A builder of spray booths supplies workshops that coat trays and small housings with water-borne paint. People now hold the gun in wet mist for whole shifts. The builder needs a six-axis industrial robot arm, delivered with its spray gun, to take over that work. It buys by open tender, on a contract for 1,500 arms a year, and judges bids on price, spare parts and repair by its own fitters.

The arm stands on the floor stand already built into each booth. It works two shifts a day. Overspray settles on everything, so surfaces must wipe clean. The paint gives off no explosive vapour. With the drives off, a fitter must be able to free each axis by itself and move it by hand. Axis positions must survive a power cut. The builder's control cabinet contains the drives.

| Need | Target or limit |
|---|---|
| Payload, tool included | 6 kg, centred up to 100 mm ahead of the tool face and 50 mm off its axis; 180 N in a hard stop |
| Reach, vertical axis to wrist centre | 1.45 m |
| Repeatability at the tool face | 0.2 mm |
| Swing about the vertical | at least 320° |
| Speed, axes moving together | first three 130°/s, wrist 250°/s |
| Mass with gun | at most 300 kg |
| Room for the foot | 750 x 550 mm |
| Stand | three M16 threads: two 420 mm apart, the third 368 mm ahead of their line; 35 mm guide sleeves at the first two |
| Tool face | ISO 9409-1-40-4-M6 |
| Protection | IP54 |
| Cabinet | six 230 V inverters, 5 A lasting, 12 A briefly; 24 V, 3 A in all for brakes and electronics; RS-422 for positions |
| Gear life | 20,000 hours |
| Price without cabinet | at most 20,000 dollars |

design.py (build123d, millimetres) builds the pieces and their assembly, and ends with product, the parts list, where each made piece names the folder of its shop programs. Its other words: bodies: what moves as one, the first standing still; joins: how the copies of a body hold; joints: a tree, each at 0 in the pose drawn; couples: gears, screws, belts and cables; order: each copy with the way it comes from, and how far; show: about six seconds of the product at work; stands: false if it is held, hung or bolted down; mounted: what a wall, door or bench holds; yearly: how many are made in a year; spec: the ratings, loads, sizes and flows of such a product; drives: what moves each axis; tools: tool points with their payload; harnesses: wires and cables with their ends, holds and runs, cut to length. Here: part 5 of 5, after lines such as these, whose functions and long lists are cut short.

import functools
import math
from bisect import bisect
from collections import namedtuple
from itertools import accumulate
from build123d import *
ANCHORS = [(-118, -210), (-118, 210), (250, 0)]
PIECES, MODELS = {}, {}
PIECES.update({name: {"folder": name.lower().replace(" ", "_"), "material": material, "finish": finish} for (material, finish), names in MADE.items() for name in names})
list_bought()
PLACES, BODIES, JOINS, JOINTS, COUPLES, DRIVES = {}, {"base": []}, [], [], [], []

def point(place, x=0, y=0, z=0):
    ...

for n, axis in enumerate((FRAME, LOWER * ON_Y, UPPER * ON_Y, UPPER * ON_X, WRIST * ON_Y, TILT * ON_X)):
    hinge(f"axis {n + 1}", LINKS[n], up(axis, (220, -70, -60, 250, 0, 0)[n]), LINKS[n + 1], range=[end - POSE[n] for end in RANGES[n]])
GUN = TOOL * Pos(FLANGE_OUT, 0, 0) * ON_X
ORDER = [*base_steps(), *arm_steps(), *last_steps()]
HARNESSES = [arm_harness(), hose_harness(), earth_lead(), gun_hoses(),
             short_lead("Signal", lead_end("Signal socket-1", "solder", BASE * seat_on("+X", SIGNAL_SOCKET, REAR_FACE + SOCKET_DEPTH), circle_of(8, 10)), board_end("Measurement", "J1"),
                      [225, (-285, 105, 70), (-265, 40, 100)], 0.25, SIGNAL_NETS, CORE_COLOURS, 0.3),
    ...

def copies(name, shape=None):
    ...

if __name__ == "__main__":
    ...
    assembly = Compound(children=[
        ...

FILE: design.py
        *copies("Draw screw"),  # Draw screw
        *copies("Board screw"),  # Board screw
        *copies("Earth screw"),  # Earth screw
        *copies("Tool screw"),  # Tool screw
        *copies("Serrated washer 4"),  # Serrated washer 4
        *copies("Serrated washer 5"),  # Serrated washer 5
        *copies("Earth washer"),  # Earth washer
        *copies("Dowel 4"),  # Dowel 4
        *copies("Dowel 5"),  # Dowel 5
        *copies("Dowel 6"),  # Dowel 6
        *copies("Dowel 8"),  # Dowel 8
        *copies("Diamond pin 5"),  # Diamond pin 5
        *copies("Diamond pin 6"),  # Diamond pin 6
        *copies("Diamond pin 8"),  # Diamond pin 8
        *copies("Main seal"),  # Main seal
        *copies("Main tail seal"),  # Main tail seal
        *copies("Elbow seal"),  # Elbow seal
        *copies("Tube seal"),  # Tube seal
        *copies("Drive shaft seal"),  # Drive shaft seal
        *copies("Inner shaft seal"),  # Inner shaft seal
        *copies("Tilt seal"),  # Tilt seal
        *copies("Outer tilt seal"),  # Outer tilt seal
        *copies("Flange seal"),  # Flange seal
        *copies("Bearing 32918 outer"),  # Bearing 32918 outer
        *copies("Bearing 32918 inner"),  # Bearing 32918 inner
        *copies("Bearing 32912 outer"),  # Bearing 32912 outer
        *copies("Bearing 32912 inner"),  # Bearing 32912 inner
        *copies("Bearing 32913 outer"),  # Bearing 32913 outer
        *copies("Bearing 32913 inner"),  # Bearing 32913 inner
        *copies("Bearing 32006 outer"),  # Bearing 32006 outer
        *copies("Bearing 32006 inner"),  # Bearing 32006 inner
        *copies("Bearing 6902 outer"),  # Bearing 6902 outer
        *copies("Bearing 6902 inner"),  # Bearing 6902 inner
        *copies("Bearing 6804 outer"),  # Bearing 6804 outer
        *copies("Bearing 6804 inner"),  # Bearing 6804 inner
        *copies("Bearing 6807 outer"),  # Bearing 6807 outer
        *copies("Bearing 6807 inner"),  # Bearing 6807 inner
        *copies("Bearing 3000 outer"),  # Bearing 3000 outer
        *copies("Bearing 3000 inner"),  # Bearing 3000 inner
        *copies("Bearing 3002 outer"),  # Bearing 3002 outer
        *copies("Bearing 3002 inner"),  # Bearing 3002 inner
        *copies("Bearing NU204 outer"),  # Bearing NU204 outer
        *copies("Bearing NU204 inner"),  # Bearing NU204 inner
        *copies("Bearing NU203 outer"),  # Bearing NU203 outer
        *copies("Bearing NU203 inner"),  # Bearing NU203 inner
        *copies("Bearing HK0808 outer"),  # Bearing HK0808 outer
        *copies("Bearing HK0808 inner"),  # Bearing HK0808 inner
        *copies("Bearing HK1010 outer"),  # Bearing HK1010 outer
        *copies("Bearing HK1010 inner"),  # Bearing HK1010 inner
        *copies("Bearing HK1210 outer"),  # Bearing HK1210 outer
        *copies("Bearing HK1210 inner"),  # Bearing HK1210 inner
        *copies("Bearing HK1412 outer"),  # Bearing HK1412 outer
        *copies("Bearing HK1412 inner"),  # Bearing HK1412 inner
        *copies("Bearing HK1512 outer"),  # Bearing HK1512 outer
        *copies("Bearing HK1512 inner"),  # Bearing HK1512 inner
        *copies("Main motor"),  # Main motor
        *copies("Main motor rotor"),  # Main motor rotor
        *copies("Main motor O-ring"),  # Main motor O-ring
        *copies("Elbow motor"),  # Elbow motor
        *copies("Elbow motor rotor"),  # Elbow motor rotor
        *copies("Elbow motor O-ring"),  # Elbow motor O-ring
        *copies("Wrist motor"),  # Wrist motor
        *copies("Wrist motor rotor"),  # Wrist motor rotor
        *copies("Wrist motor O-ring"),  # Wrist motor O-ring
        *copies("Main shim"),  # Main shim
        *copies("Elbow shim"),  # Elbow shim
        *copies("Wrist shim"),  # Wrist shim
        *copies("Cross bearing shim"),  # Cross bearing shim
        *copies("Pinion shim"),  # Pinion shim
        *copies("Mitre shim"),  # Mitre shim
        *copies("Flange shim"),  # Flange shim
        *copies("Main plunger"),  # Main plunger
        *copies("Elbow plunger"),  # Elbow plunger
        *copies("Roll plunger"),  # Roll plunger
        *copies("Main key"),  # Main key
        *copies("Elbow key"),  # Elbow key
        *copies("Roll key"),  # Roll key
        *copies("Wrist key"),  # Wrist key
        *copies("Circlip"),  # Circlip
        *copies("Bearing retainer"),  # Bearing retainer
        *copies("Mitre spring"),  # Mitre spring
        *copies("Bend hypoid wheel"),  # Bend hypoid wheel
        *copies("Bend hypoid pinion"),  # Bend hypoid pinion
        *copies("Twist hypoid wheel"),  # Twist hypoid wheel
        *copies("Twist hypoid pinion"),  # Twist hypoid pinion
        *copies("Access cap"),  # Access cap
        *copies("Tail cap"),  # Tail cap
        *copies("Core cap"),  # Core cap
        *copies("Oil plug"),  # Oil plug
        *copies("Air port plug"),  # Air port plug
        *copies("Wrist oil plug"),  # Wrist oil plug
        *copies("Anchor bolt"),  # Anchor bolt
        *copies("Anchor washer"),  # Anchor washer
        *copies("Keeper washer"),  # Keeper washer
        *copies("Pinion keeper"),  # Pinion keeper
        *copies("Thrust washer"),  # Thrust washer
        *copies("Standoff"),  # Standoff
        *copies("Plate post"),  # Plate post
        *copies("Harness clip"),  # Harness clip
        *copies("Branch clip"),  # Branch clip
        *copies("Hose guide"),  # Hose guide
        *copies("Hose coupling"),  # Hose coupling
        *copies("Battery"),  # Battery
        *copies("Hose gland"),  # Hose gland
        *copies("Power socket"),  # Power socket
        *copies("Signal socket"),  # Signal socket
        *copies("Brake button"),  # Brake button
        *copies("Spray gun"),  # Spray gun
        *copies("Air cap"),  # Air cap
    ])

product = {
    "name": "Six-axis industrial robot arm, 6 kg, 1.45 m",
    "yearly": 1500,
    "pieces": PIECES, "bodies": BODIES, "joins": JOINS, "joints": JOINTS, "couples": COUPLES, "drives": DRIVES, "order": ORDER, "harnesses": HARNESSES,
    "tools": [{"on": "Tool flange-1", "at": point(GUN), "payload_kg": 6}],
    "stands": False, "mounted": ["Base-1", *(f"Anchor bolt-{n + 1}" for n in range(len(ANCHORS)))],
    "spec": {"grams": 250_800, "ip": 54, "mates": [["Tool flange-1", "PCD 40"]],
             "loads": [{"on": "Tool flange-1", "newtons": 180, "way": [0, 0, -1], "at": point(GUN)}]},  # the payload at 3 g
    "show": [{"move": {"axis 1": 35, "axis 2": -25, "axis 3": -5, "axis 4": 30, "axis 5": 75, "axis 6": -30}, "seconds": 1.2},
             {"move": {"axis 1": -30, "axis 2": -5, "axis 3": -15, "axis 4": 60, "axis 5": 65, "axis 6": 60}, "seconds": 1.3},
             {"move": {"axis 1": 40, "axis 2": 12, "axis 3": -45, "axis 4": 0, "axis 5": 90, "axis 6": -90}, "seconds": 1.3},
             {"move": {"axis 1": 10, "axis 2": -40, "axis 3": 10, "axis 4": 30, "axis 5": -30, "axis 6": 0}, "seconds": 1.2},
             {"move": {f"axis {n}": 0 for n in range(1, 7)}, "seconds": 1}],
}
